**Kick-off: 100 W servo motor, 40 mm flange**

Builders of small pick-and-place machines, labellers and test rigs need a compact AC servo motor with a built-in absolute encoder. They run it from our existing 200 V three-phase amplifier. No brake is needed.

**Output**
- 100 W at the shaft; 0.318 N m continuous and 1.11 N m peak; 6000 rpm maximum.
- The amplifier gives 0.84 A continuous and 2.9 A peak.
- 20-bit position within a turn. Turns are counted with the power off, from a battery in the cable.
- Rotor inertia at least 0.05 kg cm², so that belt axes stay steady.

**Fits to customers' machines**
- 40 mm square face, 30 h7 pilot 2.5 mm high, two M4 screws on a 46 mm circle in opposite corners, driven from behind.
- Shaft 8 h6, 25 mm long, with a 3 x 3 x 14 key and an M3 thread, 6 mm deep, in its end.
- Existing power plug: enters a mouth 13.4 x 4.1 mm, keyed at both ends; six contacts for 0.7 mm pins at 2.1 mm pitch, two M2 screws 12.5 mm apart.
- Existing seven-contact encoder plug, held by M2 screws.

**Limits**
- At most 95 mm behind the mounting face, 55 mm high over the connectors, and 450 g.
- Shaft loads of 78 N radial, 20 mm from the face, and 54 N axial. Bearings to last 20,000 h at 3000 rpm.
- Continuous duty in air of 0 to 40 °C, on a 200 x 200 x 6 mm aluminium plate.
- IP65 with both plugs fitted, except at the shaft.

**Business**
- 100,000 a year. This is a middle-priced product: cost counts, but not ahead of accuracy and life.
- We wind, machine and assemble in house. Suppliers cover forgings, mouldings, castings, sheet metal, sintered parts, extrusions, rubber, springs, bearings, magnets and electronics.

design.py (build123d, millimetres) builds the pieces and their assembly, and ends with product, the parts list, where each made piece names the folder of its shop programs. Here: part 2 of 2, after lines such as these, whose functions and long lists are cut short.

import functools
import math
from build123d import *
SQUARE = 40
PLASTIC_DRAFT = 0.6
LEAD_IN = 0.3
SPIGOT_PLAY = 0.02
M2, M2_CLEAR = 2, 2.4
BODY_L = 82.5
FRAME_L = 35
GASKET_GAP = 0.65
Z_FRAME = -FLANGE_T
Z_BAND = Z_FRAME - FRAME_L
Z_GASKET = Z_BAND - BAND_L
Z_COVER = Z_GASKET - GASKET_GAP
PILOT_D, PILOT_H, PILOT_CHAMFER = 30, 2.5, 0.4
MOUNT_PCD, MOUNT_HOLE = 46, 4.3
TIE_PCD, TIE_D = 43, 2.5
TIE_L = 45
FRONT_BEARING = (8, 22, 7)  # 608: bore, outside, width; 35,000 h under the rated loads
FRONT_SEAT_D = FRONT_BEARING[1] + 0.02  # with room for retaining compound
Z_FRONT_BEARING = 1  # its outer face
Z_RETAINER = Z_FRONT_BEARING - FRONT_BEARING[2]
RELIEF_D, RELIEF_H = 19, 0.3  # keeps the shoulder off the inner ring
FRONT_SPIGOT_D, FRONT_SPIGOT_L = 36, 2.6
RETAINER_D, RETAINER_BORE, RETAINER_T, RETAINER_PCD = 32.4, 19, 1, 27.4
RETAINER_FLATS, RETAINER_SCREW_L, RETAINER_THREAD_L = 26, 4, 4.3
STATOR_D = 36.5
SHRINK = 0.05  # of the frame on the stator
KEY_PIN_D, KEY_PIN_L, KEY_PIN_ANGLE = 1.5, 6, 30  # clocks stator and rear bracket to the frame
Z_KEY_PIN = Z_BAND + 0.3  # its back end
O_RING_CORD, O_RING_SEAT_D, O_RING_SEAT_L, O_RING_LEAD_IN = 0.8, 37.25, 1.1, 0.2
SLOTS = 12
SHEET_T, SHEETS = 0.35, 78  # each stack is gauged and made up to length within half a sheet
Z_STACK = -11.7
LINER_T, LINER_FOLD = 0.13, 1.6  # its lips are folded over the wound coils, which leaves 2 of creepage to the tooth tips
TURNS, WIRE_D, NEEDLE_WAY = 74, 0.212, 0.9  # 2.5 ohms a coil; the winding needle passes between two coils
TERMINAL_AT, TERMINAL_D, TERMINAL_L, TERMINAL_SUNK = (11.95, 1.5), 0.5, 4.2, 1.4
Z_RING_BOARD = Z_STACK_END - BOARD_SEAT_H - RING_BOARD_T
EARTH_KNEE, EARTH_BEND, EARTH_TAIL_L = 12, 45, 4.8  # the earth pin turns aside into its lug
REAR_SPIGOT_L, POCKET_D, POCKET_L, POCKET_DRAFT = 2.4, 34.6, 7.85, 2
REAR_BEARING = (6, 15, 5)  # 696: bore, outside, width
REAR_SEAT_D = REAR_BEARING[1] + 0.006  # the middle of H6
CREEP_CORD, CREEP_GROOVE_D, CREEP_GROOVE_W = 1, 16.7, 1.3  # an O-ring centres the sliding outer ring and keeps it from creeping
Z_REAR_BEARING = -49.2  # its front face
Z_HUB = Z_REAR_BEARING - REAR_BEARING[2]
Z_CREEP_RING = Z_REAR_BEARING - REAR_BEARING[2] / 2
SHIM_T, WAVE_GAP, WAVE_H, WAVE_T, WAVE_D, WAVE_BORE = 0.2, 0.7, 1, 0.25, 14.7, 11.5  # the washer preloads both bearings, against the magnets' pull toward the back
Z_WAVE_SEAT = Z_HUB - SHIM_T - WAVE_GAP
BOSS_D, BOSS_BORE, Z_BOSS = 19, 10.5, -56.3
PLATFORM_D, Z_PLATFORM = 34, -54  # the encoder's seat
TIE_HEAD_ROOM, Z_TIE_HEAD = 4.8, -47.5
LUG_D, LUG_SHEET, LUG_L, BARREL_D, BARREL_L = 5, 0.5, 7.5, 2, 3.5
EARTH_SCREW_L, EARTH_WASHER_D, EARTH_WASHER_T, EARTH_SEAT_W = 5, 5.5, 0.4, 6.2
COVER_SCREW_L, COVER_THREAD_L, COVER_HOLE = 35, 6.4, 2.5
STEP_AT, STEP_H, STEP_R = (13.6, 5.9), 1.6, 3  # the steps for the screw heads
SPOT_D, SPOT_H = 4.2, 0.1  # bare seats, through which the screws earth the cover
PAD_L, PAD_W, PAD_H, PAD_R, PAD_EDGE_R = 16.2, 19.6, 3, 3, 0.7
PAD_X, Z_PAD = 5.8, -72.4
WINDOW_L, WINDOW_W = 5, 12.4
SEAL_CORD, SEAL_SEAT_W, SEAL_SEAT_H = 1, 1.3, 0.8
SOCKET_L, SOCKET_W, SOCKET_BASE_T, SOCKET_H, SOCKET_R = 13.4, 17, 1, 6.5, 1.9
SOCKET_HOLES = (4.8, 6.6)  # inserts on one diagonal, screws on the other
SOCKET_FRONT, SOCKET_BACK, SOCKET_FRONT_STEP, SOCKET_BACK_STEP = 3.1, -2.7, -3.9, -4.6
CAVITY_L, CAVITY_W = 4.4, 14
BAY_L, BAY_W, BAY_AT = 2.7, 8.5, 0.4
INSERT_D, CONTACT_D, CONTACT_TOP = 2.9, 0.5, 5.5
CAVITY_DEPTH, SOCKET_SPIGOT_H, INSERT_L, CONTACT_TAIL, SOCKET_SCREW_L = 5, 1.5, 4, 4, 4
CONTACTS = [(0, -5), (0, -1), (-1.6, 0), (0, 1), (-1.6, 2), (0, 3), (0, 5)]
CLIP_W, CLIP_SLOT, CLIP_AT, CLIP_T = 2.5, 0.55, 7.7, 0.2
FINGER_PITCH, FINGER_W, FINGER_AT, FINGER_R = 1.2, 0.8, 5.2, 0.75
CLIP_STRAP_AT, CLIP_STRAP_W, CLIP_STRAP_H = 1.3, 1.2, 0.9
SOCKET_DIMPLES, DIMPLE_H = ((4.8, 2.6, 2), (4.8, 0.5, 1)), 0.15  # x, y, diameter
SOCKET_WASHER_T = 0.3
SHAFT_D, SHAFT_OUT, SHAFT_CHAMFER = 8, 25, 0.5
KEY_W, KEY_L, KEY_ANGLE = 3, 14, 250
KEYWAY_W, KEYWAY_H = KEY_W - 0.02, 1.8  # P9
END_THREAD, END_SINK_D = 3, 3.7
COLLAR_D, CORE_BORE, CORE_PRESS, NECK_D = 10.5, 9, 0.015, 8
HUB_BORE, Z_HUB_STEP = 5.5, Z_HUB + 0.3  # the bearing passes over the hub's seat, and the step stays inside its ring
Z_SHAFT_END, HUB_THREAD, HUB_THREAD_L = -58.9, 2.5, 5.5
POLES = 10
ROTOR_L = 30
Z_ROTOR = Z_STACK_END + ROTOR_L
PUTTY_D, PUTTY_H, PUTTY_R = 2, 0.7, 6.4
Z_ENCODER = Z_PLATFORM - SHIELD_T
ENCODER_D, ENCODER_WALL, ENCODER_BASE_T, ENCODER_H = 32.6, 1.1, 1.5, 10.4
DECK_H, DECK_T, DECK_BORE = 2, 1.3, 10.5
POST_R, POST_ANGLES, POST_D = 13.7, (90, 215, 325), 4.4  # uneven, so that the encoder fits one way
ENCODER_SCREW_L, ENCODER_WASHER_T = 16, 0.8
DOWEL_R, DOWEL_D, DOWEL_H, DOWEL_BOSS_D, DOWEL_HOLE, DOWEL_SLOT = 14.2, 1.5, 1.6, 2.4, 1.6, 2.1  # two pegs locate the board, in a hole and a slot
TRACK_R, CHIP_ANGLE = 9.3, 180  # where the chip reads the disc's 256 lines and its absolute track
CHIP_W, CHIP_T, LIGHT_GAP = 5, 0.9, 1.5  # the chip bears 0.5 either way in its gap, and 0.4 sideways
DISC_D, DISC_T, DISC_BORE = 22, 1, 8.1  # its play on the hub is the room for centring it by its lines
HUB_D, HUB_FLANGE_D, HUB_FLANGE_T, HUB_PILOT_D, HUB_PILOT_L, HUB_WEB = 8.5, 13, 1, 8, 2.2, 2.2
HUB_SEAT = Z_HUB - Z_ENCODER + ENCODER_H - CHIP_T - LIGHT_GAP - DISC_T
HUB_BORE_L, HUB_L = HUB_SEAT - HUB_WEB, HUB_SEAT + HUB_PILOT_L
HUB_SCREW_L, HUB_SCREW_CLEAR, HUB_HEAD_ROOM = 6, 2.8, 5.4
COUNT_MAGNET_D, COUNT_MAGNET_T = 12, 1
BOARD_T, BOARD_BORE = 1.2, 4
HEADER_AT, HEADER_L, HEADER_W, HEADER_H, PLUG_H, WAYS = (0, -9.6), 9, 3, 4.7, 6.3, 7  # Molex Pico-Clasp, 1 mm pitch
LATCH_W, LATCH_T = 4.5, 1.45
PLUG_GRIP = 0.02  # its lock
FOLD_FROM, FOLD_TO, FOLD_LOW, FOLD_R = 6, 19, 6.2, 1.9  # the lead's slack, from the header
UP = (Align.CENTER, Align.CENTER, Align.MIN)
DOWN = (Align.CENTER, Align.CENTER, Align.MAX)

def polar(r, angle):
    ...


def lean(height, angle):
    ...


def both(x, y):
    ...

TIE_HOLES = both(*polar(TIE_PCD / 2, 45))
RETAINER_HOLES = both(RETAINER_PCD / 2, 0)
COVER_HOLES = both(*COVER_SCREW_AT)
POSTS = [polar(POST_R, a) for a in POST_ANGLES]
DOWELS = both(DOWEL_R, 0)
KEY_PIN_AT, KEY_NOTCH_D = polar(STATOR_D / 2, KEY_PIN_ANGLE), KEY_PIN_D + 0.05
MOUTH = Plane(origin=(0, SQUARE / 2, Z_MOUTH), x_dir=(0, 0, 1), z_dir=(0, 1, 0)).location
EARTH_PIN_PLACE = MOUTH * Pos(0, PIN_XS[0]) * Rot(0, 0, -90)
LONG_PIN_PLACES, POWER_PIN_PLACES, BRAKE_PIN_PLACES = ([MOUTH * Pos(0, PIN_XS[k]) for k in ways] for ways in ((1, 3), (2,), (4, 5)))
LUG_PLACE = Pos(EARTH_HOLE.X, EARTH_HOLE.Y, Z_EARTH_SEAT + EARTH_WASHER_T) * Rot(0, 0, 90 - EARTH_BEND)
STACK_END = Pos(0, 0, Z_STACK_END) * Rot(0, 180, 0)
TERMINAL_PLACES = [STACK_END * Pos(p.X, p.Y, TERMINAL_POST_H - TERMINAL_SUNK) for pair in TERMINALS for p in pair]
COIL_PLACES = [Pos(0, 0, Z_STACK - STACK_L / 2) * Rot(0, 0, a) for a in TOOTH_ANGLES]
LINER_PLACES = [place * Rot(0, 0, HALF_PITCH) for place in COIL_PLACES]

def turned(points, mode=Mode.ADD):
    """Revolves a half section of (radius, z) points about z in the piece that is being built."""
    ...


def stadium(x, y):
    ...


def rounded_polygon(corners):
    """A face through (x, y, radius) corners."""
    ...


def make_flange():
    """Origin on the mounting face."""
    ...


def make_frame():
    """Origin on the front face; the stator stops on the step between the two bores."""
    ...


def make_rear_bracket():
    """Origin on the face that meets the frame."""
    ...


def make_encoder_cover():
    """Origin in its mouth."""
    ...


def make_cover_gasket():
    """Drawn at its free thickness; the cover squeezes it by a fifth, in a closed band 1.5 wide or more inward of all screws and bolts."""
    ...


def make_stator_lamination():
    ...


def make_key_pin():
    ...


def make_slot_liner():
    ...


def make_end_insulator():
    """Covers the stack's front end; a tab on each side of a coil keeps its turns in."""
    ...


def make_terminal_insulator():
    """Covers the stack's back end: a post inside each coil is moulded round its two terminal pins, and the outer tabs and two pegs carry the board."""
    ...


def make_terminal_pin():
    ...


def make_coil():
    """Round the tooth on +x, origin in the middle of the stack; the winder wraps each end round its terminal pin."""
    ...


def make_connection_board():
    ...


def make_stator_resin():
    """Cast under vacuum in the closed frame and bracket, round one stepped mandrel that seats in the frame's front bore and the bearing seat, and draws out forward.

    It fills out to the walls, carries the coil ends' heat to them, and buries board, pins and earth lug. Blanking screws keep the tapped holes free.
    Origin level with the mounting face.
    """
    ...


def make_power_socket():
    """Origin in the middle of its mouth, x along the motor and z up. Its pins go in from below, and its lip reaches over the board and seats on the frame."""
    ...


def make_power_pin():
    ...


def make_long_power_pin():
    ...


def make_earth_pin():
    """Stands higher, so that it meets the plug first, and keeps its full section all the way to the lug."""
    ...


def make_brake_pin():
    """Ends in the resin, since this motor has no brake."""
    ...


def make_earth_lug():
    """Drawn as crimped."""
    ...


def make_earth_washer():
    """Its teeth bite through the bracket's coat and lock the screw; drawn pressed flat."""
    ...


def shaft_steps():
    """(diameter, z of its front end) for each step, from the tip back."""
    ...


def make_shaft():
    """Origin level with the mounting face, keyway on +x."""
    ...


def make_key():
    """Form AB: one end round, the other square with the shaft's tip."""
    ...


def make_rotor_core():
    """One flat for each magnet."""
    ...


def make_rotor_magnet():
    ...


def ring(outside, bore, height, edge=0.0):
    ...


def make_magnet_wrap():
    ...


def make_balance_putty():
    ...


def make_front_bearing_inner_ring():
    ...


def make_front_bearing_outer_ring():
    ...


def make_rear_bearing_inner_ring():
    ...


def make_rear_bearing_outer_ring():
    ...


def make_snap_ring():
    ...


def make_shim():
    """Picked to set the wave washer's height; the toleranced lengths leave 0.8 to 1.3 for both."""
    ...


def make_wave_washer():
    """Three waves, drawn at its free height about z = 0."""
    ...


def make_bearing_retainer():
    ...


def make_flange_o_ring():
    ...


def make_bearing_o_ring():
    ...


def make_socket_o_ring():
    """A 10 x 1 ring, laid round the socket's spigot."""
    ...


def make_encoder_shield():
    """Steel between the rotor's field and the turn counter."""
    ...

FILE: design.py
@functools.cache
def make_encoder_frame():
    """A cup that sits over the bracket's boss, with three hollow posts and two pegs for the board."""
    outside, pilot, deck = ENCODER_D / 2, BOSS_D / 2 + 0.05, DECK_H + DECK_T
    rim = outside - lean(ENCODER_H, PLASTIC_DRAFT)
    with BuildPart() as frame:
        turned([(0, 0), (outside, 0), (rim, ENCODER_H), (outside - ENCODER_WALL + 0.1, ENCODER_H), (outside - ENCODER_WALL - 0.05, ENCODER_BASE_T),
                (pilot + DECK_T, ENCODER_BASE_T), (pilot + DECK_T - 0.1, deck), (0, deck)])
        with BuildSketch(Plane.XY.offset(ENCODER_BASE_T)):
            for angle in POST_ANGLES:
                with Locations(polar(POST_R, angle)):
                    Circle(POST_D / 2 + 0.1)
                    Rectangle(POST_D / 2 - 0.3, POST_D - 0.6, rotation=angle, align=(Align.MIN, Align.CENTER))
            with PolarLocations(DOWEL_R, len(DOWELS)):
                Circle(DOWEL_BOSS_D / 2)
                Rectangle(outside - DOWEL_R - ENCODER_WALL / 2, DOWEL_D, align=(Align.MIN, Align.CENTER))
        extrude(amount=ENCODER_H - ENCODER_BASE_T, taper=PLASTIC_DRAFT)
        with Locations([(x, y, ENCODER_H) for x, y in DOWELS]):
            Cylinder(DOWEL_D / 2, DOWEL_H, align=UP)
        chamfer(frame.edges().group_by(Axis.Z)[-1], LEAD_IN)
        with Locations(POSTS):
            Cone(M2_CLEAR / 2 + lean(ENCODER_H, PLASTIC_DRAFT), M2_CLEAR / 2, ENCODER_H, align=UP, mode=Mode.SUBTRACT)
        turned([(0, 0), (pilot + LEAD_IN, 0), (pilot, LEAD_IN), (pilot, DECK_H), (DECK_BORE / 2, DECK_H), (DECK_BORE / 2, deck), (0, deck)], Mode.SUBTRACT)
    return frame.part


@functools.cache
def make_encoder_hub():
    """Origin on the end that clamps the rear bearing's inner ring; that clamp holds 0.4 N m, 30 times what the disc asks at peak acceleration."""
    bore, sleeve, flange, pilot = HUB_BORE / 2, HUB_D / 2, HUB_FLANGE_D / 2, HUB_PILOT_D / 2
    with BuildPart() as hub:
        turned([(bore + LEAD_IN, 0), (sleeve, 0), (sleeve, HUB_SEAT - HUB_FLANGE_T), (flange, HUB_SEAT - HUB_FLANGE_T), (flange, HUB_SEAT), (pilot, HUB_SEAT),
                (pilot, HUB_L - LEAD_IN), (pilot - LEAD_IN, HUB_L), (HUB_HEAD_ROOM / 2, HUB_L), (HUB_HEAD_ROOM / 2, HUB_SEAT), (HUB_SCREW_CLEAR / 2, HUB_SEAT),
                (HUB_SCREW_CLEAR / 2, HUB_BORE_L), (bore, HUB_BORE_L), (bore, LEAD_IN)])
    return hub.part


def make_code_disc():
    return ring(DISC_D, DISC_BORE, DISC_T)


def make_turn_count_magnet():
    return ring(COUNT_MAGNET_D, DISC_BORE, COUNT_MAGNET_T)


def make_encoder_chip():
    with BuildPart() as chip:
        Box(CHIP_W, CHIP_W, CHIP_T, align=DOWN)
    return chip.part


def make_encoder_board():
    with BuildPart() as board:
        with BuildSketch():
            Circle(ENCODER_D / 2)
            Circle(BOARD_BORE / 2, mode=Mode.SUBTRACT)
            with Locations(POSTS):
                Circle(M2_CLEAR / 2, mode=Mode.SUBTRACT)
            with Locations(DOWELS[0]):
                Circle(DOWEL_HOLE / 2, mode=Mode.SUBTRACT)
            with Locations(DOWELS[1]):
                SlotOverall(DOWEL_SLOT, DOWEL_HOLE, mode=Mode.SUBTRACT)
        extrude(amount=BOARD_T)
    return board.part


def make_board_header():
    with BuildPart() as header:
        Box(HEADER_L, HEADER_W, HEADER_H, align=UP)
        with Locations((0, -HEADER_W / 2)):
            Box(LATCH_W, LATCH_T, HEADER_H, align=(Align.CENTER, Align.MAX, Align.MIN))
        with Locations((0, 0, 1)):
            Box(HEADER_L - 1, HEADER_W - 1, HEADER_H, align=UP, mode=Mode.SUBTRACT)
            with Locations((HEADER_L / 2 - 1.5, HEADER_W / 2)):
                Box(1, 1, HEADER_H, align=UP, mode=Mode.SUBTRACT)
    return header.part


def make_lead_plug():
    """Origin on the board; a rib keys it to the header."""
    with BuildPart() as plug:
        with Locations((0, 0, 1)):
            Box(HEADER_L - 1 + PLUG_GRIP, HEADER_W - 1 + PLUG_GRIP, HEADER_H - 1, align=UP)
            with Locations((HEADER_L / 2 - 1.5, HEADER_W / 2 - 0.4)):
                Box(0.9, 0.8, HEADER_H - 1, align=UP)
        with Locations((0, 0, HEADER_H)):
            Box(HEADER_L, HEADER_W - 0.1, PLUG_H - HEADER_H, align=UP)
    return plug.part


SOCKET_INSERTS = both(SOCKET_HOLES[0], -SOCKET_HOLES[1])


def make_encoder_socket():
    """Origin on the pad."""
    x, y = SOCKET_L / 2 - 0.1, SOCKET_W / 2 - 0.1
    plan = [(-x, SOCKET_BACK_STEP, 0.2), (SOCKET_BACK, SOCKET_BACK_STEP, 0.8), (SOCKET_BACK, -y, 0.2), (x, -y, SOCKET_R - 0.1),
            (x, SOCKET_FRONT_STEP, 0.2), (SOCKET_FRONT, SOCKET_FRONT_STEP, 0.2), (SOCKET_FRONT, y, 0.2), (-x, y, SOCKET_R - 0.1)]
    with BuildPart() as socket:
        extrude(rounded_polygon(plan), SOCKET_H)
        with Locations(both(*SOCKET_HOLES)):
            Hole(2.05)
        with BuildSketch():
            RectangleRounded(SOCKET_L, SOCKET_W, SOCKET_R)
            with Locations(both(*SOCKET_HOLES)):
                Circle(1.1, mode=Mode.SUBTRACT)
        extrude(amount=SOCKET_BASE_T)
        extrude(stadium(WINDOW_L, WINDOW_W), -SOCKET_SPIGOT_H)
        with BuildSketch(Plane.XY.offset(SOCKET_H)):
            RectangleRounded(CAVITY_L, CAVITY_W, 0.2)
            with Locations((-CAVITY_L / 2, BAY_AT)):
                RectangleRounded(2 * BAY_L, BAY_W, 0.2)
            with Locations(both(0, CLIP_AT)):
                Rectangle(CLIP_W, CLIP_SLOT)
        extrude(amount=-CAVITY_DEPTH, mode=Mode.SUBTRACT)
        with Locations((0, 0, FINGER_AT)):
            Box(FINGER_PITCH + FINGER_W + 0.2, 2 * CLIP_AT, 2 * FINGER_R + 0.2, mode=Mode.SUBTRACT)
        add(make_shield_clip(), mode=Mode.SUBTRACT)
        for x, y, d in SOCKET_DIMPLES:
            with Locations((x, y, SOCKET_BASE_T)):
                Cylinder(d / 2, DIMPLE_H, align=DOWN, mode=Mode.SUBTRACT)
        with Locations([(x, y, SOCKET_H) for x, y in SOCKET_INSERTS]):
            Cylinder(INSERT_D / 2, INSERT_L, align=DOWN, mode=Mode.SUBTRACT)
        with Locations(CONTACTS):
            Hole(CONTACT_D / 2)
    return socket.part


def make_socket_insert():
    with BuildPart() as insert:
        Cylinder(INSERT_D / 2, INSERT_L, align=DOWN)
        CounterSinkHole(M2 / 2, M2 / 2 + 0.1, counter_sink_angle=90)
    return insert.part


def make_socket_contact():
    with BuildPart() as contact:
        with Locations((0, 0, CONTACT_TOP)):
            Cylinder(CONTACT_D / 2, CONTACT_TOP + CONTACT_TAIL, align=DOWN)
        fillet(contact.edges().group_by(Axis.Z)[-1], CONTACT_D / 2 - 0.05)
    return contact.part


@functools.cache
def make_shield_clip():
    """Two fingers at each end of the socket meet the plug's shell; a strap in the socket's floor joins them to the shield's contact. Origin on the socket's axis."""
    face = CLIP_AT - CLIP_SLOT / 2
    with BuildPart() as clip:
        with Locations((0, face, CLIP_STRAP_H)):
            Box(CLIP_W, CLIP_T, SOCKET_H - CLIP_STRAP_H - 0.1, align=(Align.CENTER, Align.MIN, Align.MIN))
        with BuildSketch(Plane.YZ.offset((FINGER_PITCH - FINGER_W) / 2)):
            with Locations((face, FINGER_AT)):
                Circle(FINGER_R)
                Rectangle(FINGER_R, 2 * FINGER_R, align=(Align.MAX, Align.CENTER), mode=Mode.INTERSECT)
        extrude(amount=FINGER_W)
        mirror(about=Plane.YZ)
        with Locations((0, CLIP_AT, SOCKET_H)):
            Box(FINGER_PITCH - FINGER_W, 1, CAVITY_DEPTH / 2, align=DOWN, mode=Mode.SUBTRACT)
        mirror(about=Plane.XZ)
        with BuildSketch(Plane.XY.offset(CLIP_STRAP_H)):
            with Locations((CLIP_STRAP_AT, 0)):
                Rectangle(CLIP_STRAP_W, 2 * (face + CLIP_T))
            with Locations(CONTACTS[0]):
                Rectangle(CLIP_STRAP_AT + CLIP_STRAP_W / 2, CLIP_STRAP_W)
                Circle(CONTACT_D / 2, mode=Mode.SUBTRACT)
        extrude(amount=CLIP_T)
    return clip.part


def pan_head_screw(d, length, head_d, head_h, washer_d=0.0, washer_t=0.0):
    with BuildPart() as screw:
        with Locations((0, 0, washer_t)):
            Cylinder(head_d / 2, head_h, align=UP)
        fillet(screw.edges().group_by(Axis.Z)[-1], head_h * 0.55)
        if washer_d:
            Cylinder(washer_d / 2, washer_t, align=UP)
        Cylinder(d / 2, length - washer_t, align=DOWN)
        chamfer(screw.edges().group_by(Axis.Z)[0], d / 8)
        with BuildSketch(Plane.XY.offset(washer_t + head_h)):
            Rectangle(d * 1.1, d * 0.28)
            Rectangle(d * 0.28, d * 1.1)
        extrude(amount=-head_h * 0.7, taper=8, mode=Mode.SUBTRACT)
    return screw.part


def make_tie_bolt():
    with BuildPart() as bolt:
        Cylinder(2.25, TIE_D, align=UP)
        Cylinder(TIE_D / 2, TIE_L, align=DOWN)
        chamfer(bolt.edges().group_by(Axis.Z)[0] + bolt.edges().group_by(Axis.Z)[-1], 0.25)
        with BuildSketch(Plane.XY.offset(TIE_D)):
            RegularPolygon(1, 6, major_radius=False)
        extrude(amount=-1.3, mode=Mode.SUBTRACT)
    return bolt.part


def make_cover_screw():
    return pan_head_screw(M2, COVER_SCREW_L, 4, 1.6)


def make_retainer_screw():
    """Its low head clears the coil ends and passes the rotor."""
    return pan_head_screw(M2, RETAINER_SCREW_L, 3.5, 0.6)

def make_encoder_screw():
    """Clamps board, frame and shield to the bracket, and earths the cable's shield through the board's pad."""
    return pan_head_screw(M2, ENCODER_SCREW_L, 3.5, 1.3, 4.3, ENCODER_WASHER_T)


def make_socket_screw():
    return pan_head_screw(M2, SOCKET_SCREW_L, 3.4, 1.3, 3.9, SOCKET_WASHER_T)


def make_hub_screw():
    return pan_head_screw(HUB_THREAD, HUB_SCREW_L, 5, 2.1)


def make_earth_screw():
    return pan_head_screw(TIE_D, EARTH_SCREW_L, 5, 2.1)


if __name__ == "__main__":
    MOTOR = Plane(origin=(0, 0, SQUARE / 2), x_dir=(0, 1, 0), z_dir=(1, 0, 0)).location

    def at(z, x=0.0, y=0.0, turn=0.0):
        """A place on the motor, with z toward the shaft end."""
        return MOTOR * Pos(x, y, z) * Rot(0, 0, turn)

    def back(z, x=0.0, y=0.0):
        """The same, with z toward the back."""
        return at(z, x, y) * Rot(0, 180, 0)

    pad = Pos(Z_PAD, PAD_X, SQUARE + PAD_H)
    encoder = back(Z_ENCODER)
    board = encoder * Pos(0, 0, ENCODER_H)
    header = board * Pos(*HEADER_AT, BOARD_T)
    lug = MOTOR * LUG_PLACE
    rotor = at(Z_ROTOR - ROTOR_L, turn=KEY_ANGLE)
    hub = back(Z_HUB)
    lamination, terminal, magnet, putty = make_stator_lamination(), make_terminal_pin(), make_rotor_magnet(), make_balance_putty()
    contact, insert = make_socket_contact(), make_socket_insert()

    assembly = Compound(children=[
        at(0) * make_flange(),  # Flange-1
        at(Z_FRAME) * make_frame(),  # Frame-1
        at(Z_BAND) * make_rear_bracket(),  # Rear bracket-1
        at(Z_GASKET - GASKET_GAP / 2) * make_cover_gasket(),  # Cover gasket-1
        at(Z_COVER) * make_encoder_cover(),  # Encoder cover-1
        at(Z_FRAME - O_RING_SEAT_L / 2) * make_flange_o_ring(),  # Flange O-ring-1
        *[back(Z_TIE_HEAD, x, y) * make_tie_bolt() for x, y in TIE_HOLES],  # Tie bolt
        *[back(STEP_H + SPOT_H - BODY_L, x, y) * make_cover_screw() for x, y in COVER_HOLES],  # Cover screw
        *[at(Z_STACK - (k + 1) * SHEET_T) * lamination for k in range(SHEETS)],  # Stator lamination
        at(Z_KEY_PIN, *KEY_PIN_AT) * make_key_pin(),  # Key pin-1
        *[MOTOR * place * make_slot_liner() for place in LINER_PLACES],  # Slot liner
        at(Z_STACK) * make_end_insulator(),  # End insulator-1
        MOTOR * STACK_END * make_terminal_insulator(),  # Terminal insulator-1
        *[MOTOR * place * terminal for place in TERMINAL_PLACES],  # Terminal pin
        *[MOTOR * place * make_coil() for place in COIL_PLACES],  # Coil
        at(Z_RING_BOARD) * make_connection_board(),  # Connection board-1
        at(0) * make_stator_resin(),  # Stator resin-1
        MOTOR * MOUTH * make_power_socket(),  # Power socket-1
        MOTOR * EARTH_PIN_PLACE * make_earth_pin(),  # Earth pin-1
        *[MOTOR * place * make_power_pin() for place in POWER_PIN_PLACES],  # Power pin
        *[MOTOR * place * make_long_power_pin() for place in LONG_PIN_PLACES],  # Long power pin
        *[MOTOR * place * make_brake_pin() for place in BRAKE_PIN_PLACES],  # Brake pin
        lug * Pos(0, 0, -EARTH_WASHER_T) * make_earth_washer(),  # Earth washer-1
        lug * make_earth_lug(),  # Earth lug-1
        lug * Pos(0, 0, LUG_SHEET) * make_earth_screw(),  # Earth screw-1
        at(0, turn=KEY_ANGLE) * make_shaft(),  # Shaft-1
        at(SHAFT_OUT, turn=KEY_ANGLE) * Pos(SHAFT_D / 2 - KEYWAY_H, 0) * make_key(),  # Key-1
        rotor * make_rotor_core(),  # Rotor core-1
        *[rotor * Rot(0, 0, k * 360 / POLES) * magnet for k in range(POLES)],  # Rotor magnet
        rotor * make_magnet_wrap(),  # Magnet wrap-1
        *[place * putty for place in (at(Z_ROTOR, *polar(PUTTY_R, KEY_ANGLE + 180)), back(Z_ROTOR - ROTOR_L, *polar(PUTTY_R, KEY_ANGLE)))],  # Balance putty
        at(Z_RETAINER) * make_front_bearing_inner_ring(),  # Front bearing inner ring-1
        at(Z_RETAINER) * make_front_bearing_outer_ring(),  # Front bearing outer ring-1
        at(Z_FRONT_BEARING, turn=KEY_ANGLE) * make_snap_ring(),  # Snap ring-1
        at(Z_RETAINER - RETAINER_T) * make_bearing_retainer(),  # Bearing retainer-1
        *[back(Z_RETAINER - RETAINER_T, x, y) * make_retainer_screw() for x, y in RETAINER_HOLES],  # Retainer screw
        at(Z_HUB) * make_rear_bearing_inner_ring(),  # Rear bearing inner ring-1
        at(Z_HUB) * make_rear_bearing_outer_ring(),  # Rear bearing outer ring-1
        at(Z_CREEP_RING) * make_bearing_o_ring(),  # Bearing O-ring-1
        at(Z_HUB - SHIM_T) * make_shim(),  # Shim-1
        at(Z_WAVE_SEAT + WAVE_GAP / 2) * make_wave_washer(),  # Wave washer-1
        back(Z_PLATFORM) * make_encoder_shield(),  # Encoder shield-1
        encoder * make_encoder_frame(),  # Encoder frame-1
        hub * make_encoder_hub(),  # Encoder hub-1
        hub * Pos(0, 0, HUB_SEAT) * make_code_disc(),  # Code disc-1
        hub * Pos(0, 0, HUB_SEAT + DISC_T) * make_turn_count_magnet(),  # Turn count magnet-1
        hub * Pos(0, 0, HUB_SEAT) * make_hub_screw(),  # Hub screw-1
        board * make_encoder_board(),  # Encoder board-1
        board * Pos(*polar(TRACK_R, CHIP_ANGLE)) * make_encoder_chip(),  # Encoder chip-1
        *[board * Pos(x, y, BOARD_T) * make_encoder_screw() for x, y in POSTS],  # Encoder screw
        header * make_board_header(),  # Board header-1
        header * make_lead_plug(),  # Lead plug-1
        pad * Pos(0, 0, -SEAL_SEAT_H / 2) * make_socket_o_ring(),  # Socket O-ring-1
        pad * make_encoder_socket(),  # Encoder socket-1
        *[pad * Pos(x, y) * contact for x, y in CONTACTS],  # Socket contact
        *[pad * Pos(x, y, SOCKET_H) * insert for x, y in SOCKET_INSERTS],  # Socket insert
        pad * make_shield_clip(),  # Shield clip-1
        *[pad * Pos(x, y, SOCKET_BASE_T) * make_socket_screw() for x, y in both(*SOCKET_HOLES)],  # Socket screw
    ])

    def copies(piece, count):
        return [f"{piece}-{k + 1}" for k in range(count)]

    def way(place, point, heading):
        """A point of a cable and its direction there, given in the coordinates of a place."""
        start, ahead = ((place * Pos(p)).position for p in (Vector(point), Vector(point) + Vector(heading)))
        return ["stator", [round(v, 2) for v in start], [round(v, 2) for v in ahead - start]]

    def made(folder, material, finish, **more):
        return {"folder": folder, "material": material, "finish": finish, **more}

    def put(names, side, travel):
        return {"put": [names] if isinstance(names, str) else names, "from": side, "travel": travel}

    FRONT, BACK, ABOVE, BELOW = [1, 0, 0], [-1, 0, 0], [0, 0, 1], [0, 0, -1]
    SOCKET_UNIT = "encoder socket, 7 contacts, IP65, with M2 inserts and shield clips"
    laminations, liners, coils, magnets = copies("Stator lamination", SHEETS), copies("Slot liner", SLOTS), copies("Coil", SLOTS), copies("Rotor magnet", POLES)
    terminals, phase_pins = copies("Terminal pin", 2 * SLOTS), ["Power pin-1", *copies("Long power pin", 2)]
    pins = ["Earth pin-1", *phase_pins, *copies("Brake pin", 2)]
    socket_parts = ["Encoder socket-1", *copies("Socket contact", WAYS), *copies("Socket insert", 2), "Shield clip-1"]
    locked = {"Flange-1": [*copies("Tie bolt", 2), *copies("Retainer screw", 2)], "Rear bracket-1": copies("Cover screw", 2),
              "Encoder cover-1": copies("Socket screw", 2), "Shaft-1": ["Hub screw-1"]}
    potted = [*liners, *coils, "End insulator-1", "Terminal insulator-1", "Connection board-1", "Power socket-1", "Frame-1", "Rear bracket-1"]
    FRONT_BEARING_UNIT, REAR_BEARING_UNIT = (f"sealed ball bearing {size}-2RS C3, {d} x {outside} x {width}" for size, (d, outside, width) in ((608, FRONT_BEARING), (696, REAR_BEARING)))
    outward = lambda angle: [0, *(round(v, 4) for v in polar(1, angle))]

    # The encoder lead is about 70 long and folds twice over the board, so that it is plugged in with the cover held clear: (y, z, heading y, heading z).
    low, middle, high = (FOLD_LOW + 2 * k * FOLD_R for k in range(3))
    folds = [(FOLD_FROM, low, -1, 0), (FOLD_FROM - FOLD_R, low + FOLD_R, 0, 1), (FOLD_FROM, middle, 1, 0), (FOLD_TO, middle, 1, 0),
             (FOLD_TO + FOLD_R, middle + FOLD_R, 0, 1), (FOLD_TO, high, -1, 0), (high - PLUG_H, high, -1, 0), (0, PLUG_H, 0, -1)]
    encoder_lead = [
        {"d": 0.6, "finish": f"{colour} plastic", "through": [
            way(pad, (x, y, -CONTACT_TAIL), (0, -0.4, -1)),
            *(way(header, (WAYS // 2 - k, u, v), (0, du, dv)) for u, v, du, dv in folds)]}
        for k, ((x, y), colour) in enumerate(zip(CONTACTS, ("green", "white", "light blue", "grey", "orange", "black", "red")))]

    product = {
        "name": "AC servo motor, 100 W, 200 V, 40 mm flange, with 20-bit absolute encoder",
        "yearly": 100000,
        "pieces": {
            "Flange": made("flange", "aluminium A380", "#25282b paint"),  # its mounting face and the pilot's rim are turned bright
            "Frame": made("frame", "aluminium 6063-T6", "#25282b paint", inside="aluminium"),
            "Rear bracket": made("rear_bracket", "aluminium A380", "#25282b paint"),
            "Encoder cover": made("encoder_cover", "aluminium A380", "#25282b paint"),
            "Cover gasket": made("cover_gasket", "rubber NBR", "black rubber"),
            "Stator lamination": made("stator_lamination", "electrical steel M270-35A", "steel"),
            "End insulator": made("end_insulator", "PBT-GF30 V0", "#e6dfc8 plastic"),
            "Terminal insulator": made("terminal_insulator", "PBT-GF30 V0", "#e6dfc8 plastic"),
            "Connection board": made("connection_board", "FR4", "green plastic"),
            "Power socket": made("power_socket", "PBT-GF30 V0", "#1d1f22 plastic"),
            "Power pin": made("power_pin", "brass C260", "gold"),
            "Long power pin": made("long_power_pin", "brass C260", "gold"),
            "Earth pin": made("earth_pin", "brass C260", "gold"),
            "Brake pin": made("brake_pin", "brass C260", "gold"),
            "Shaft": made("shaft", "steel C45", "polished steel"),
            "Rotor core": made("rotor_core", "sintered steel", "steel"),
            "Bearing retainer": made("bearing_retainer", "steel DC01", "zinc steel"),
            "Encoder shield": made("encoder_shield", "steel DC01", "zinc steel"),
            "Encoder frame": made("encoder_frame", "PPS-GF40", "black plastic"),
            "Encoder hub": made("encoder_hub", "aluminium 6061-T6", "aluminium"),
            "Encoder board": made("encoder_board", "FR4", "green plastic"),
            "Coil": {"bought": f"enamelled copper winding wire {WIRE_D}, grade 1, class F, {TURNS} turns", "material": "copper", "finish": "copper", "grams": 1.7},
            "Slot liner": {"bought": f"slot insulation laminate NMN {LINER_T}, aramid-faced film, class F", "material": "aramid paper", "finish": "white plastic", "grams": 0.07},
            "Terminal pin": {"bought": f"coil former terminal pin {TERMINAL_D} x {TERMINAL_L}, tinned", "material": "phosphor bronze", "finish": "tin", "grams": 0.007},
            "Stator resin": {"bought": "epoxy potting resin for vacuum casting, mineral filled, class F", "material": "epoxy resin", "finish": "#30302e plastic", "grams": 14.5},
            "Rotor magnet": {"bought": "NdFeB magnet N42SH, loaf section 5.8 x 2.1 x 30, nickel plated", "material": "neodymium", "finish": "nickel", "grams": 2.6},
            "Magnet wrap": {"bought": "glass fibre banding tape with epoxy, 0.1", "material": "glass fibre", "finish": "#8d949b plastic", "grams": 0.4},
            "Balance putty": {"bought": "epoxy balancing putty", "material": "epoxy resin", "finish": "red plastic", "grams": 0.01},
            "Key": {"bought": "parallel key DIN 6885 AB 3x3x14", "material": "steel C45", "finish": "steel", "grams": 1},
            "Key pin": {"bought": f"ISO2338 {KEY_PIN_D}x{KEY_PIN_L}"},
            "Front bearing inner ring": {"bought": FRONT_BEARING_UNIT, "material": "bearing steel 100Cr6", "finish": "steel", "grams": 3.5},
            "Front bearing outer ring": {"bought": FRONT_BEARING_UNIT, "material": "bearing steel 100Cr6", "finish": "steel", "grams": 8.5},
            "Snap ring": {"bought": "snap ring SW 8 for shafts", "material": "spring steel", "finish": "blackened steel", "grams": 0.25, "flexible": True},
            "Rear bearing inner ring": {"bought": REAR_BEARING_UNIT, "material": "bearing steel 100Cr6", "finish": "steel", "grams": 1.1},
            "Rear bearing outer ring": {"bought": REAR_BEARING_UNIT, "material": "bearing steel 100Cr6", "finish": "steel", "grams": 2.7},
            "Wave washer": {"bought": "wave spring washer for a 15 mm bearing, 30 N", "material": "spring steel", "finish": "blackened steel", "grams": 0.1, "flexible": True},
            "Shim": {"bought": "shim washer 11.5 x 14.7, picked from 0.1 to 0.6 in steps of 0.05", "material": "spring steel", "finish": "steel", "grams": 0.1},
            "Bearing O-ring": {"bought": f"ORING {REAR_BEARING[1]}x{CREEP_CORD}", "material": "rubber NBR"},
            "Flange O-ring": {"bought": "ORING 36x0.8", "material": "rubber NBR"},
            "Socket O-ring": {"bought": "O-ring 10 x 1, NBR", "material": "rubber NBR", "finish": "black rubber", "grams": 0.04},
            "Earth lug": {"bought": "crimp ring terminal M2.5 for 0.5 mm2", "material": "copper", "finish": "tin", "grams": 0.2},
            "Earth washer": {"bought": "serrated lock washer DIN 6798 A 2.7", "material": "spring steel", "finish": "zinc steel", "grams": 0.05},
            "Code disc": {"bought": "reflective encoder code disc, chrome on glass, 256 lines and absolute track, 22 x 8.1 x 1", "material": "glass", "finish": "chrome", "grams": 0.8},
            "Encoder chip": {"bought": "reflective absolute encoder chip with 12-bit interpolator and SPI, QFN-32, 3.3 V 60 mA, to 125 C", "material": "epoxy resin", "finish": "#20243a plastic", "grams": 0.06},
            "Turn count magnet": {"bought": "bonded NdFeB ring magnet 12 x 8.1 x 1, two poles across", "material": "neodymium", "finish": "dark grey plastic", "grams": 0.35},
            "Board header": {"bought": "Molex Pico-Clasp 501331-0707 header, 50 V 1 A, to 105 C", "material": "PA6", "finish": "#efe9d6 plastic", "grams": 0.18},
            "Lead plug": {"bought": "Molex Pico-Clasp 501330-0700 plug, 50 V 1 A, to 105 C", "material": "PBT", "finish": "white plastic", "grams": 0.1},
            "Encoder socket": {"bought": SOCKET_UNIT, "material": "PBT-GF30 V0", "finish": "#1d1f22 plastic", "grams": 1.2},
            "Socket contact": {"bought": SOCKET_UNIT, "material": "brass C260", "finish": "gold", "grams": 0.02},
            "Socket insert": {"bought": SOCKET_UNIT, "material": "brass C360", "finish": "nickel", "grams": 0.12,
                              "threads": [{"male": False, "d": M2, "pitch": 0.4, "from": [0, 0, 0], "to": [0, 0, -INSERT_L]}]},
            "Shield clip": {"bought": SOCKET_UNIT, "material": "phosphor bronze", "finish": "tin", "grams": 0.08},
            "Tie bolt": {"bought": f"ISO4762 M2.5x{TIE_L}"},
            "Cover screw": {"bought": f"pan head screw JIS B 1111 M2x{COVER_SCREW_L}", "material": "steel", "finish": "blackened steel", "grams": 0.8,
                            "threads": [{"male": True, "d": M2, "pitch": 0.4, "from": [0, 0, 0], "to": [0, 0, -COVER_SCREW_L]}]},
            "Retainer screw": {"bought": f"low pan head screw JCIS 10-70 class 2 M2x{RETAINER_SCREW_L}", "material": "steel", "finish": "zinc steel", "grams": 0.11,
                               "threads": [{"male": True, "d": M2, "pitch": 0.4, "from": [0, 0, 0], "to": [0, 0, -RETAINER_SCREW_L]}]},
            "Encoder screw": {"bought": f"pan head screw JIS B 1188 M2x{ENCODER_SCREW_L} with captive spring and plain washers", "material": "steel", "finish": "zinc steel", "grams": 0.45,
                              "threads": [{"male": True, "d": M2, "pitch": 0.4, "from": [0, 0, 0], "to": [0, 0, ENCODER_WASHER_T - ENCODER_SCREW_L]}]},
            "Hub screw": {"bought": f"ISO7045 M2.5x{HUB_SCREW_L}"},
            "Earth screw": {"bought": f"ISO7045 M2.5x{EARTH_SCREW_L}"},
            "Socket screw": {"bought": f"pan head screw JIS B 1188 M2x{SOCKET_SCREW_L} with captive washer", "material": "steel", "finish": "blackened steel", "grams": 0.2,
                             "threads": [{"male": True, "d": M2, "pitch": 0.4, "from": [0, 0, 0], "to": [0, 0, SOCKET_WASHER_T - SOCKET_SCREW_L]}]},
        },
        "bodies": {
            "stator": ["Flange-1"],
            "rotor": ["Shaft-1", "Key-1", "Rotor core-1", *magnets, "Magnet wrap-1", *copies("Balance putty", 2), "Front bearing inner ring-1",
                      "Snap ring-1", "Rear bearing inner ring-1", "Encoder hub-1", "Code disc-1", "Turn count magnet-1", "Hub screw-1"],
        },
        "joins": [
            *[[sheet, "Frame-1", "press"] for sheet in laminations],  # the frame is heated and shrunk over the stack
            *[[a, b, "glue"] for a, b in zip(laminations, laminations[1:])],  # baked bonding varnish
            ["Key pin-1", laminations[-1], "glue"],  # a drop holds it in the stack's notch while the frame goes over it
            *[[piece, "Stator resin-1", "glue"] for piece in potted],
            *[["Terminal insulator-1", pin, "overmould"] for pin in terminals],
            *[[coil, terminals[2 * ((SLOTS // 2 - k) % SLOTS) + end], "solder"] for k, coil in enumerate(coils) for end in (0, 1)],
            *[[pin, "Connection board-1", "solder"] for pin in [*terminals, *phase_pins]],
            *[[pin, "Power socket-1", "glue"] for pin in pins],  # epoxy, cured in a jig, which also keeps the potting resin out of the mouth
            ["Earth lug-1", "Earth pin-1", "crimp"],
            # Liquid gasket: all round the power socket, on both ends of the frame and under the tie bolts' heads
            *[[piece, "Rear bracket-1", "glue"] for piece in ("Power socket-1", "Frame-1", *copies("Tie bolt", 2))],
            *[[piece, "Frame-1", "glue"] for piece in ("Power socket-1", "Flange-1")],
            ["Front bearing outer ring-1", "Flange-1", "glue"],  # retaining compound
            ["Rotor core-1", "Shaft-1", "press"],
            ["Key-1", "Shaft-1", "press"],
            ["Front bearing inner ring-1", "Shaft-1", "press"],
            ["Rear bearing inner ring-1", "Shaft-1", "press"],
            *[[piece, "Rotor core-1", "glue"] for piece in [*magnets, *copies("Balance putty", 2)]],
            *[["Magnet wrap-1", piece, "glue"] for piece in magnets],
            *[[screw, piece, "glue"] for piece, screws in locked.items() for screw in screws],  # thread lock, which a driver undoes
            ["Code disc-1", "Encoder hub-1", "glue"],
            ["Turn count magnet-1", "Code disc-1", "glue"],
            ["Encoder chip-1", "Encoder board-1", "solder"],
            ["Board header-1", "Encoder board-1", "solder"],
            ["Lead plug-1", "Board header-1", "press"],  # a latch that unplugs
        ],
        "joints": [{"name": "shaft", "type": "hinge", "on": "stator", "moves": "rotor", "at": [0, 0, SQUARE / 2], "axis": FRONT}],
        # Rated warm, on a 200 x 200 x 6 aluminium plate in air of 40 C; the insulation bears 155 C and the encoder's parts 105 C or more.
        "drives": [{"joint": "shaft", "by": ["Stator resin-1", "Rotor core-1"], "rated": 0.318, "peak": 1.11, "speed": 36000, "brake": False}],
        # Rails, all from the servo amplifier:
        #   U, V, W: 200 V three-phase, 0.84 A rated and 2.9 A peak; three pins of the power socket, connection board, terminal pins, coils in star.
        #   Earth: the earth pin runs whole into a lug screwed to the rear bracket. The last two pins are for a brake and stay open.
        #   5 V, 0.15 A, and the 3.6 V battery, 20 uA: encoder socket, seven-wire lead with the RS-485 pair and the shield, encoder board.
        #   Shield: plug's shell, shield clip, green wire, the board's earth pad, encoder screw, rear bracket.
        #   Stop circuit, fuses and overload guard belong to the amplifier.
        "cables": encoder_lead,
        "order": [
            {"group": "terminals", "steps": [{"put": terminals}, put("Terminal insulator-1", FRONT, 5)]},  # moulded round its pins, not pushed on
            {"group": "stator", "steps": [
                {"put": laminations[:1]},
                *[put(sheet, BACK, 5) for sheet in laminations[1:]],
                put(liners, FRONT, 35),
                put("End insulator-1", FRONT, 5),
                put("@terminals", BACK, 5),
                {"put": coils, "in_place": "wound"},  # then the liners' lips are folded over, and the wrapped pins are dip-soldered
                put("Connection board-1", BACK, 6),
                put("Key pin-1", outward(KEY_PIN_ANGLE), 4)]},
            {"group": "rotor", "steps": [
                {"put": ["Shaft-1"]},
                put("Rotor core-1", BACK, 55),
                *[put(name, outward(KEY_ANGLE + k * 360 / POLES), 6) for k, name in enumerate(magnets)],
                {"put": ["Magnet wrap-1"], "in_place": "wound"},
                put("Balance putty-1", FRONT, 5),  # dabbed on soft, wherever balancing asks for it
                put("Balance putty-2", BACK, 5),
                put(["Rear bearing inner ring-1", "Rear bearing outer ring-1"], BACK, 16),
                put("Bearing retainer-1", FRONT, 35),
                put(["Front bearing inner ring-1", "Front bearing outer ring-1"], FRONT, 33),
                put("Snap ring-1", FRONT, 26),
                put("Flange-1", FRONT, 38),
                put(copies("Retainer screw", 2), BACK, 40),
                put("Flange O-ring-1", BACK, 58)]},
            {"group": "power socket", "steps": [{"put": ["Power socket-1"]}, put(pins, BELOW, 8), put("Earth lug-1", outward(270 - EARTH_BEND), 5)]},
            {"group": "rear bracket", "steps": [
                {"put": ["Rear bracket-1"]},
                put("Bearing O-ring-1", FRONT, 14),
                put("Earth washer-1", FRONT, 12),
                put("@power socket", FRONT, 14),
                put("Earth screw-1", FRONT, 15)]},
            # On a turning mandrel in the hub's bore, the disc is nudged until its lines run true within 0.003 under a camera; then its glue is cured.
            {"group": "hub", "steps": [{"put": ["Encoder hub-1"]}, put("Code disc-1", BACK, 5), put("Turn count magnet-1", BACK, 5)]},
            {"group": "board", "steps": [{"put": ["Encoder board-1"]}, put("Board header-1", BACK, 5), put("Encoder chip-1", FRONT, 5)]},
            {"group": "cover", "steps": [
                {"put": ["Encoder cover-1"]},
                put("Socket O-ring-1", ABOVE, 5),
                put(socket_parts, ABOVE, 8),
                put(copies("Socket screw", 2), ABOVE, 12)]},
            {"put": ["Frame-1"]},
            put("@stator", BACK, 38),
            put("@rear bracket", BACK, 12),  # the three phase pins slide into the board, and are soldered through the stator's bore
            {"put": ["Stator resin-1"], "in_place": "poured"},
            put("Wave washer-1", FRONT, 50),
            put("Shim-1", FRONT, 50),

            put("@rotor", FRONT, 58),
            put(copies("Tie bolt", 2), BACK, 52),
            put("Encoder shield-1", BACK, 12),
            put("Encoder frame-1", BACK, 12),
            put("@hub", BACK, 16),
            put("Hub screw-1", BACK, 12),
            put("@board", BACK, 6),
            put(copies("Encoder screw", 3), BACK, 18),  # a run against a master encoder then stores the commutation zero and the once-a-turn error
            put("Cover gasket-1", BACK, 26),
            put("Lead plug-1", BACK, 6),
            put("@cover", BACK, 28),
            put(copies("Cover screw", 2), BACK, 38),
            put("Key-1", outward(KEY_ANGLE), 5),
        ],
        "show": [
            {"move": {"shaft": 90}, "seconds": 0.7},
            {"move": {"shaft": 180}, "seconds": 0.7},
            {"move": {"shaft": -180}, "seconds": 1.4},
            {"move": {"shaft": 1080}, "seconds": 3.2, "steady": True},
        ],
        "tolerances": {
            "Flange": {"general": "ISO 2768-mK", "datums": [[0, SQUARE / 2 - 1, Z_FRAME], [(FRONT_SPIGOT_D - SPIGOT_PLAY) / 2, 0, Z_FRAME - 1]], "features": [
                {"at": [(FRONT_SPIGOT_D - SPIGOT_PLAY) / 2, 0, Z_FRAME - 1], "size": "JS6"},
                {"at": [0, 0, PILOT_H / 2], "d": PILOT_D, "size": "h7", "position": 0.02},
                {"at": [FRONT_SEAT_D / 2, 0, Z_RETAINER / 2], "size": "JS6", "position": 0.02, "ra": 0.8},
                {"at": [(FRONT_SEAT_D + RELIEF_D) / 4, 0, Z_FRONT_BEARING], "place": 0.03}]},
            "Frame": {"general": "ISO 2768-mK", "datums": [[0, 0.6 - SQUARE / 2, -FRAME_L], [0, (SHRINK - STATOR_D) / 2, -FRAME_L / 2]], "features": [
                {"at": [0, (SHRINK - STATOR_D) / 2, -FRAME_L / 2], "size": "JS6"},  # takes both the stack and the bracket's spigot
                {"at": [0, -FRONT_SPIGOT_D / 2, -FRONT_SPIGOT_L], "size": "JS6", "position": 0.02},
                {"at": [0, -O_RING_SEAT_D / 2, -O_RING_SEAT_L / 2], "size": "JS8", "position": 0.04},
                {"at": [0, 0.6 - SQUARE / 2, 0], "place": 0.03},
                {"at": [0, (SHRINK - STATOR_D - FRONT_SPIGOT_D) / 4, Z_STACK - Z_FRAME], "place": 0.05}]},
            "Stator lamination": {"features": [{"at": [STATOR_D / 2, 0, SHEET_T / 2], "size": [-0.015, 0.015]}]},  # from a carbide die; the frame grips by 0.03 to 0.07
            "Rotor core": {"general": "ISO 2768-mK", "features": [{"at": [CORE_BORE / 2, 0, ROTOR_L / 2], "size": "JS6"}]},
            "Rear bracket": {"general": "ISO 2768-mK", "datums": [[0, 1 - SQUARE / 2, 0], [(STATOR_D - SHRINK - SPIGOT_PLAY) / 2, 0, REAR_SPIGOT_L / 2]], "features": [
                {"at": [(STATOR_D - SHRINK - SPIGOT_PLAY) / 2, 0, REAR_SPIGOT_L / 2], "size": "JS6"},
                {"at": [REAR_SEAT_D / 2, 0, Z_HUB + 1 - Z_BAND], "size": "JS6", "position": 0.02, "ra": 0.8},
                {"at": [CREEP_GROOVE_D / 2, 0, Z_CREEP_RING - Z_BAND], "size": "JS9"},
                {"at": [BOSS_D / 2, 0, Z_PLATFORM - 1 - Z_BAND], "size": "h8", "position": 0.05},
                {"at": [(REAR_SEAT_D + BOSS_BORE) / 4, 0, Z_WAVE_SEAT - Z_BAND], "place": 0.03},
                {"at": [POST_R, 0, Z_PLATFORM - Z_BAND], "place": 0.05},
                {"at": [0, SQUARE / 2 - 1, -POCKET_L], "place": 0.1}]},
            "Shaft": {"general": "ISO 2768-fH", "datums": [[COLLAR_D / 2 - 0.5, 0, Z_RETAINER], [-SHAFT_D / 2, 0, Z_FRONT_BEARING - 2]], "features": [
                *[{"at": [-d / 2, 0, z - 2], "size": "js5", "position": 0.01, "ra": 0.4} for d, z in shaft_steps() if d not in (COLLAR_D, NECK_D)],
                {"at": [NECK_D / 2 - 0.5, 0, Z_REAR_BEARING], "place": 0.03}]},
            "Encoder hub": {"general": "ISO 2768-fH", "datums": [[HUB_D / 2 - 0.5, 0, 0], [HUB_BORE / 2, 0, HUB_BORE_L / 2]], "features": [
                {"at": [HUB_BORE / 2, 0, HUB_BORE_L / 2], "size": "JS6"},
                {"at": [HUB_FLANGE_D / 2 - 1, 0, HUB_SEAT], "place": 0.03}]},
            "Encoder frame": {"datums": [[0, -POST_R, 0], [BOSS_D / 2 + 0.05, 0, DECK_H / 2]], "features": [
                {"at": [0, POST_R - POST_D / 2 + 0.5, ENCODER_H], "place": 0.1},
                {"at": [*DOWELS[0], ENCODER_H + DOWEL_H / 2], "d": DOWEL_D, "position": 0.2}]},
        },
        "stands": False,
        "mounted": ["Flange-1"],
        "spec": {
            "size": [BODY_L + SHAFT_OUT, SQUARE, SQUARE + PAD_H + SOCKET_H],
            "grams": 400,
            "volts": 200,
            "watts": 100,  # at the shaft
            "ip": 65,  # with both plugs on, and not at the shaft, which has no oil seal
            "rpm": 6000,
            "celsius": [0, 40],
            "mates": [["Flange-1", f"PCD {MOUNT_PCD}"], ["Shaft-1", f"M{END_THREAD}"]],
            "loads": [
                {"on": "Shaft-1", "newtons": 78, "way": BELOW, "at": [20, 0, SQUARE / 2]},
                {"on": "Shaft-1", "newtons": 54, "way": BACK, "at": [SHAFT_OUT, 0, SQUARE / 2]},
                {"joint": "shaft", "newton_metres": 1.11},
            ],
        },
    }
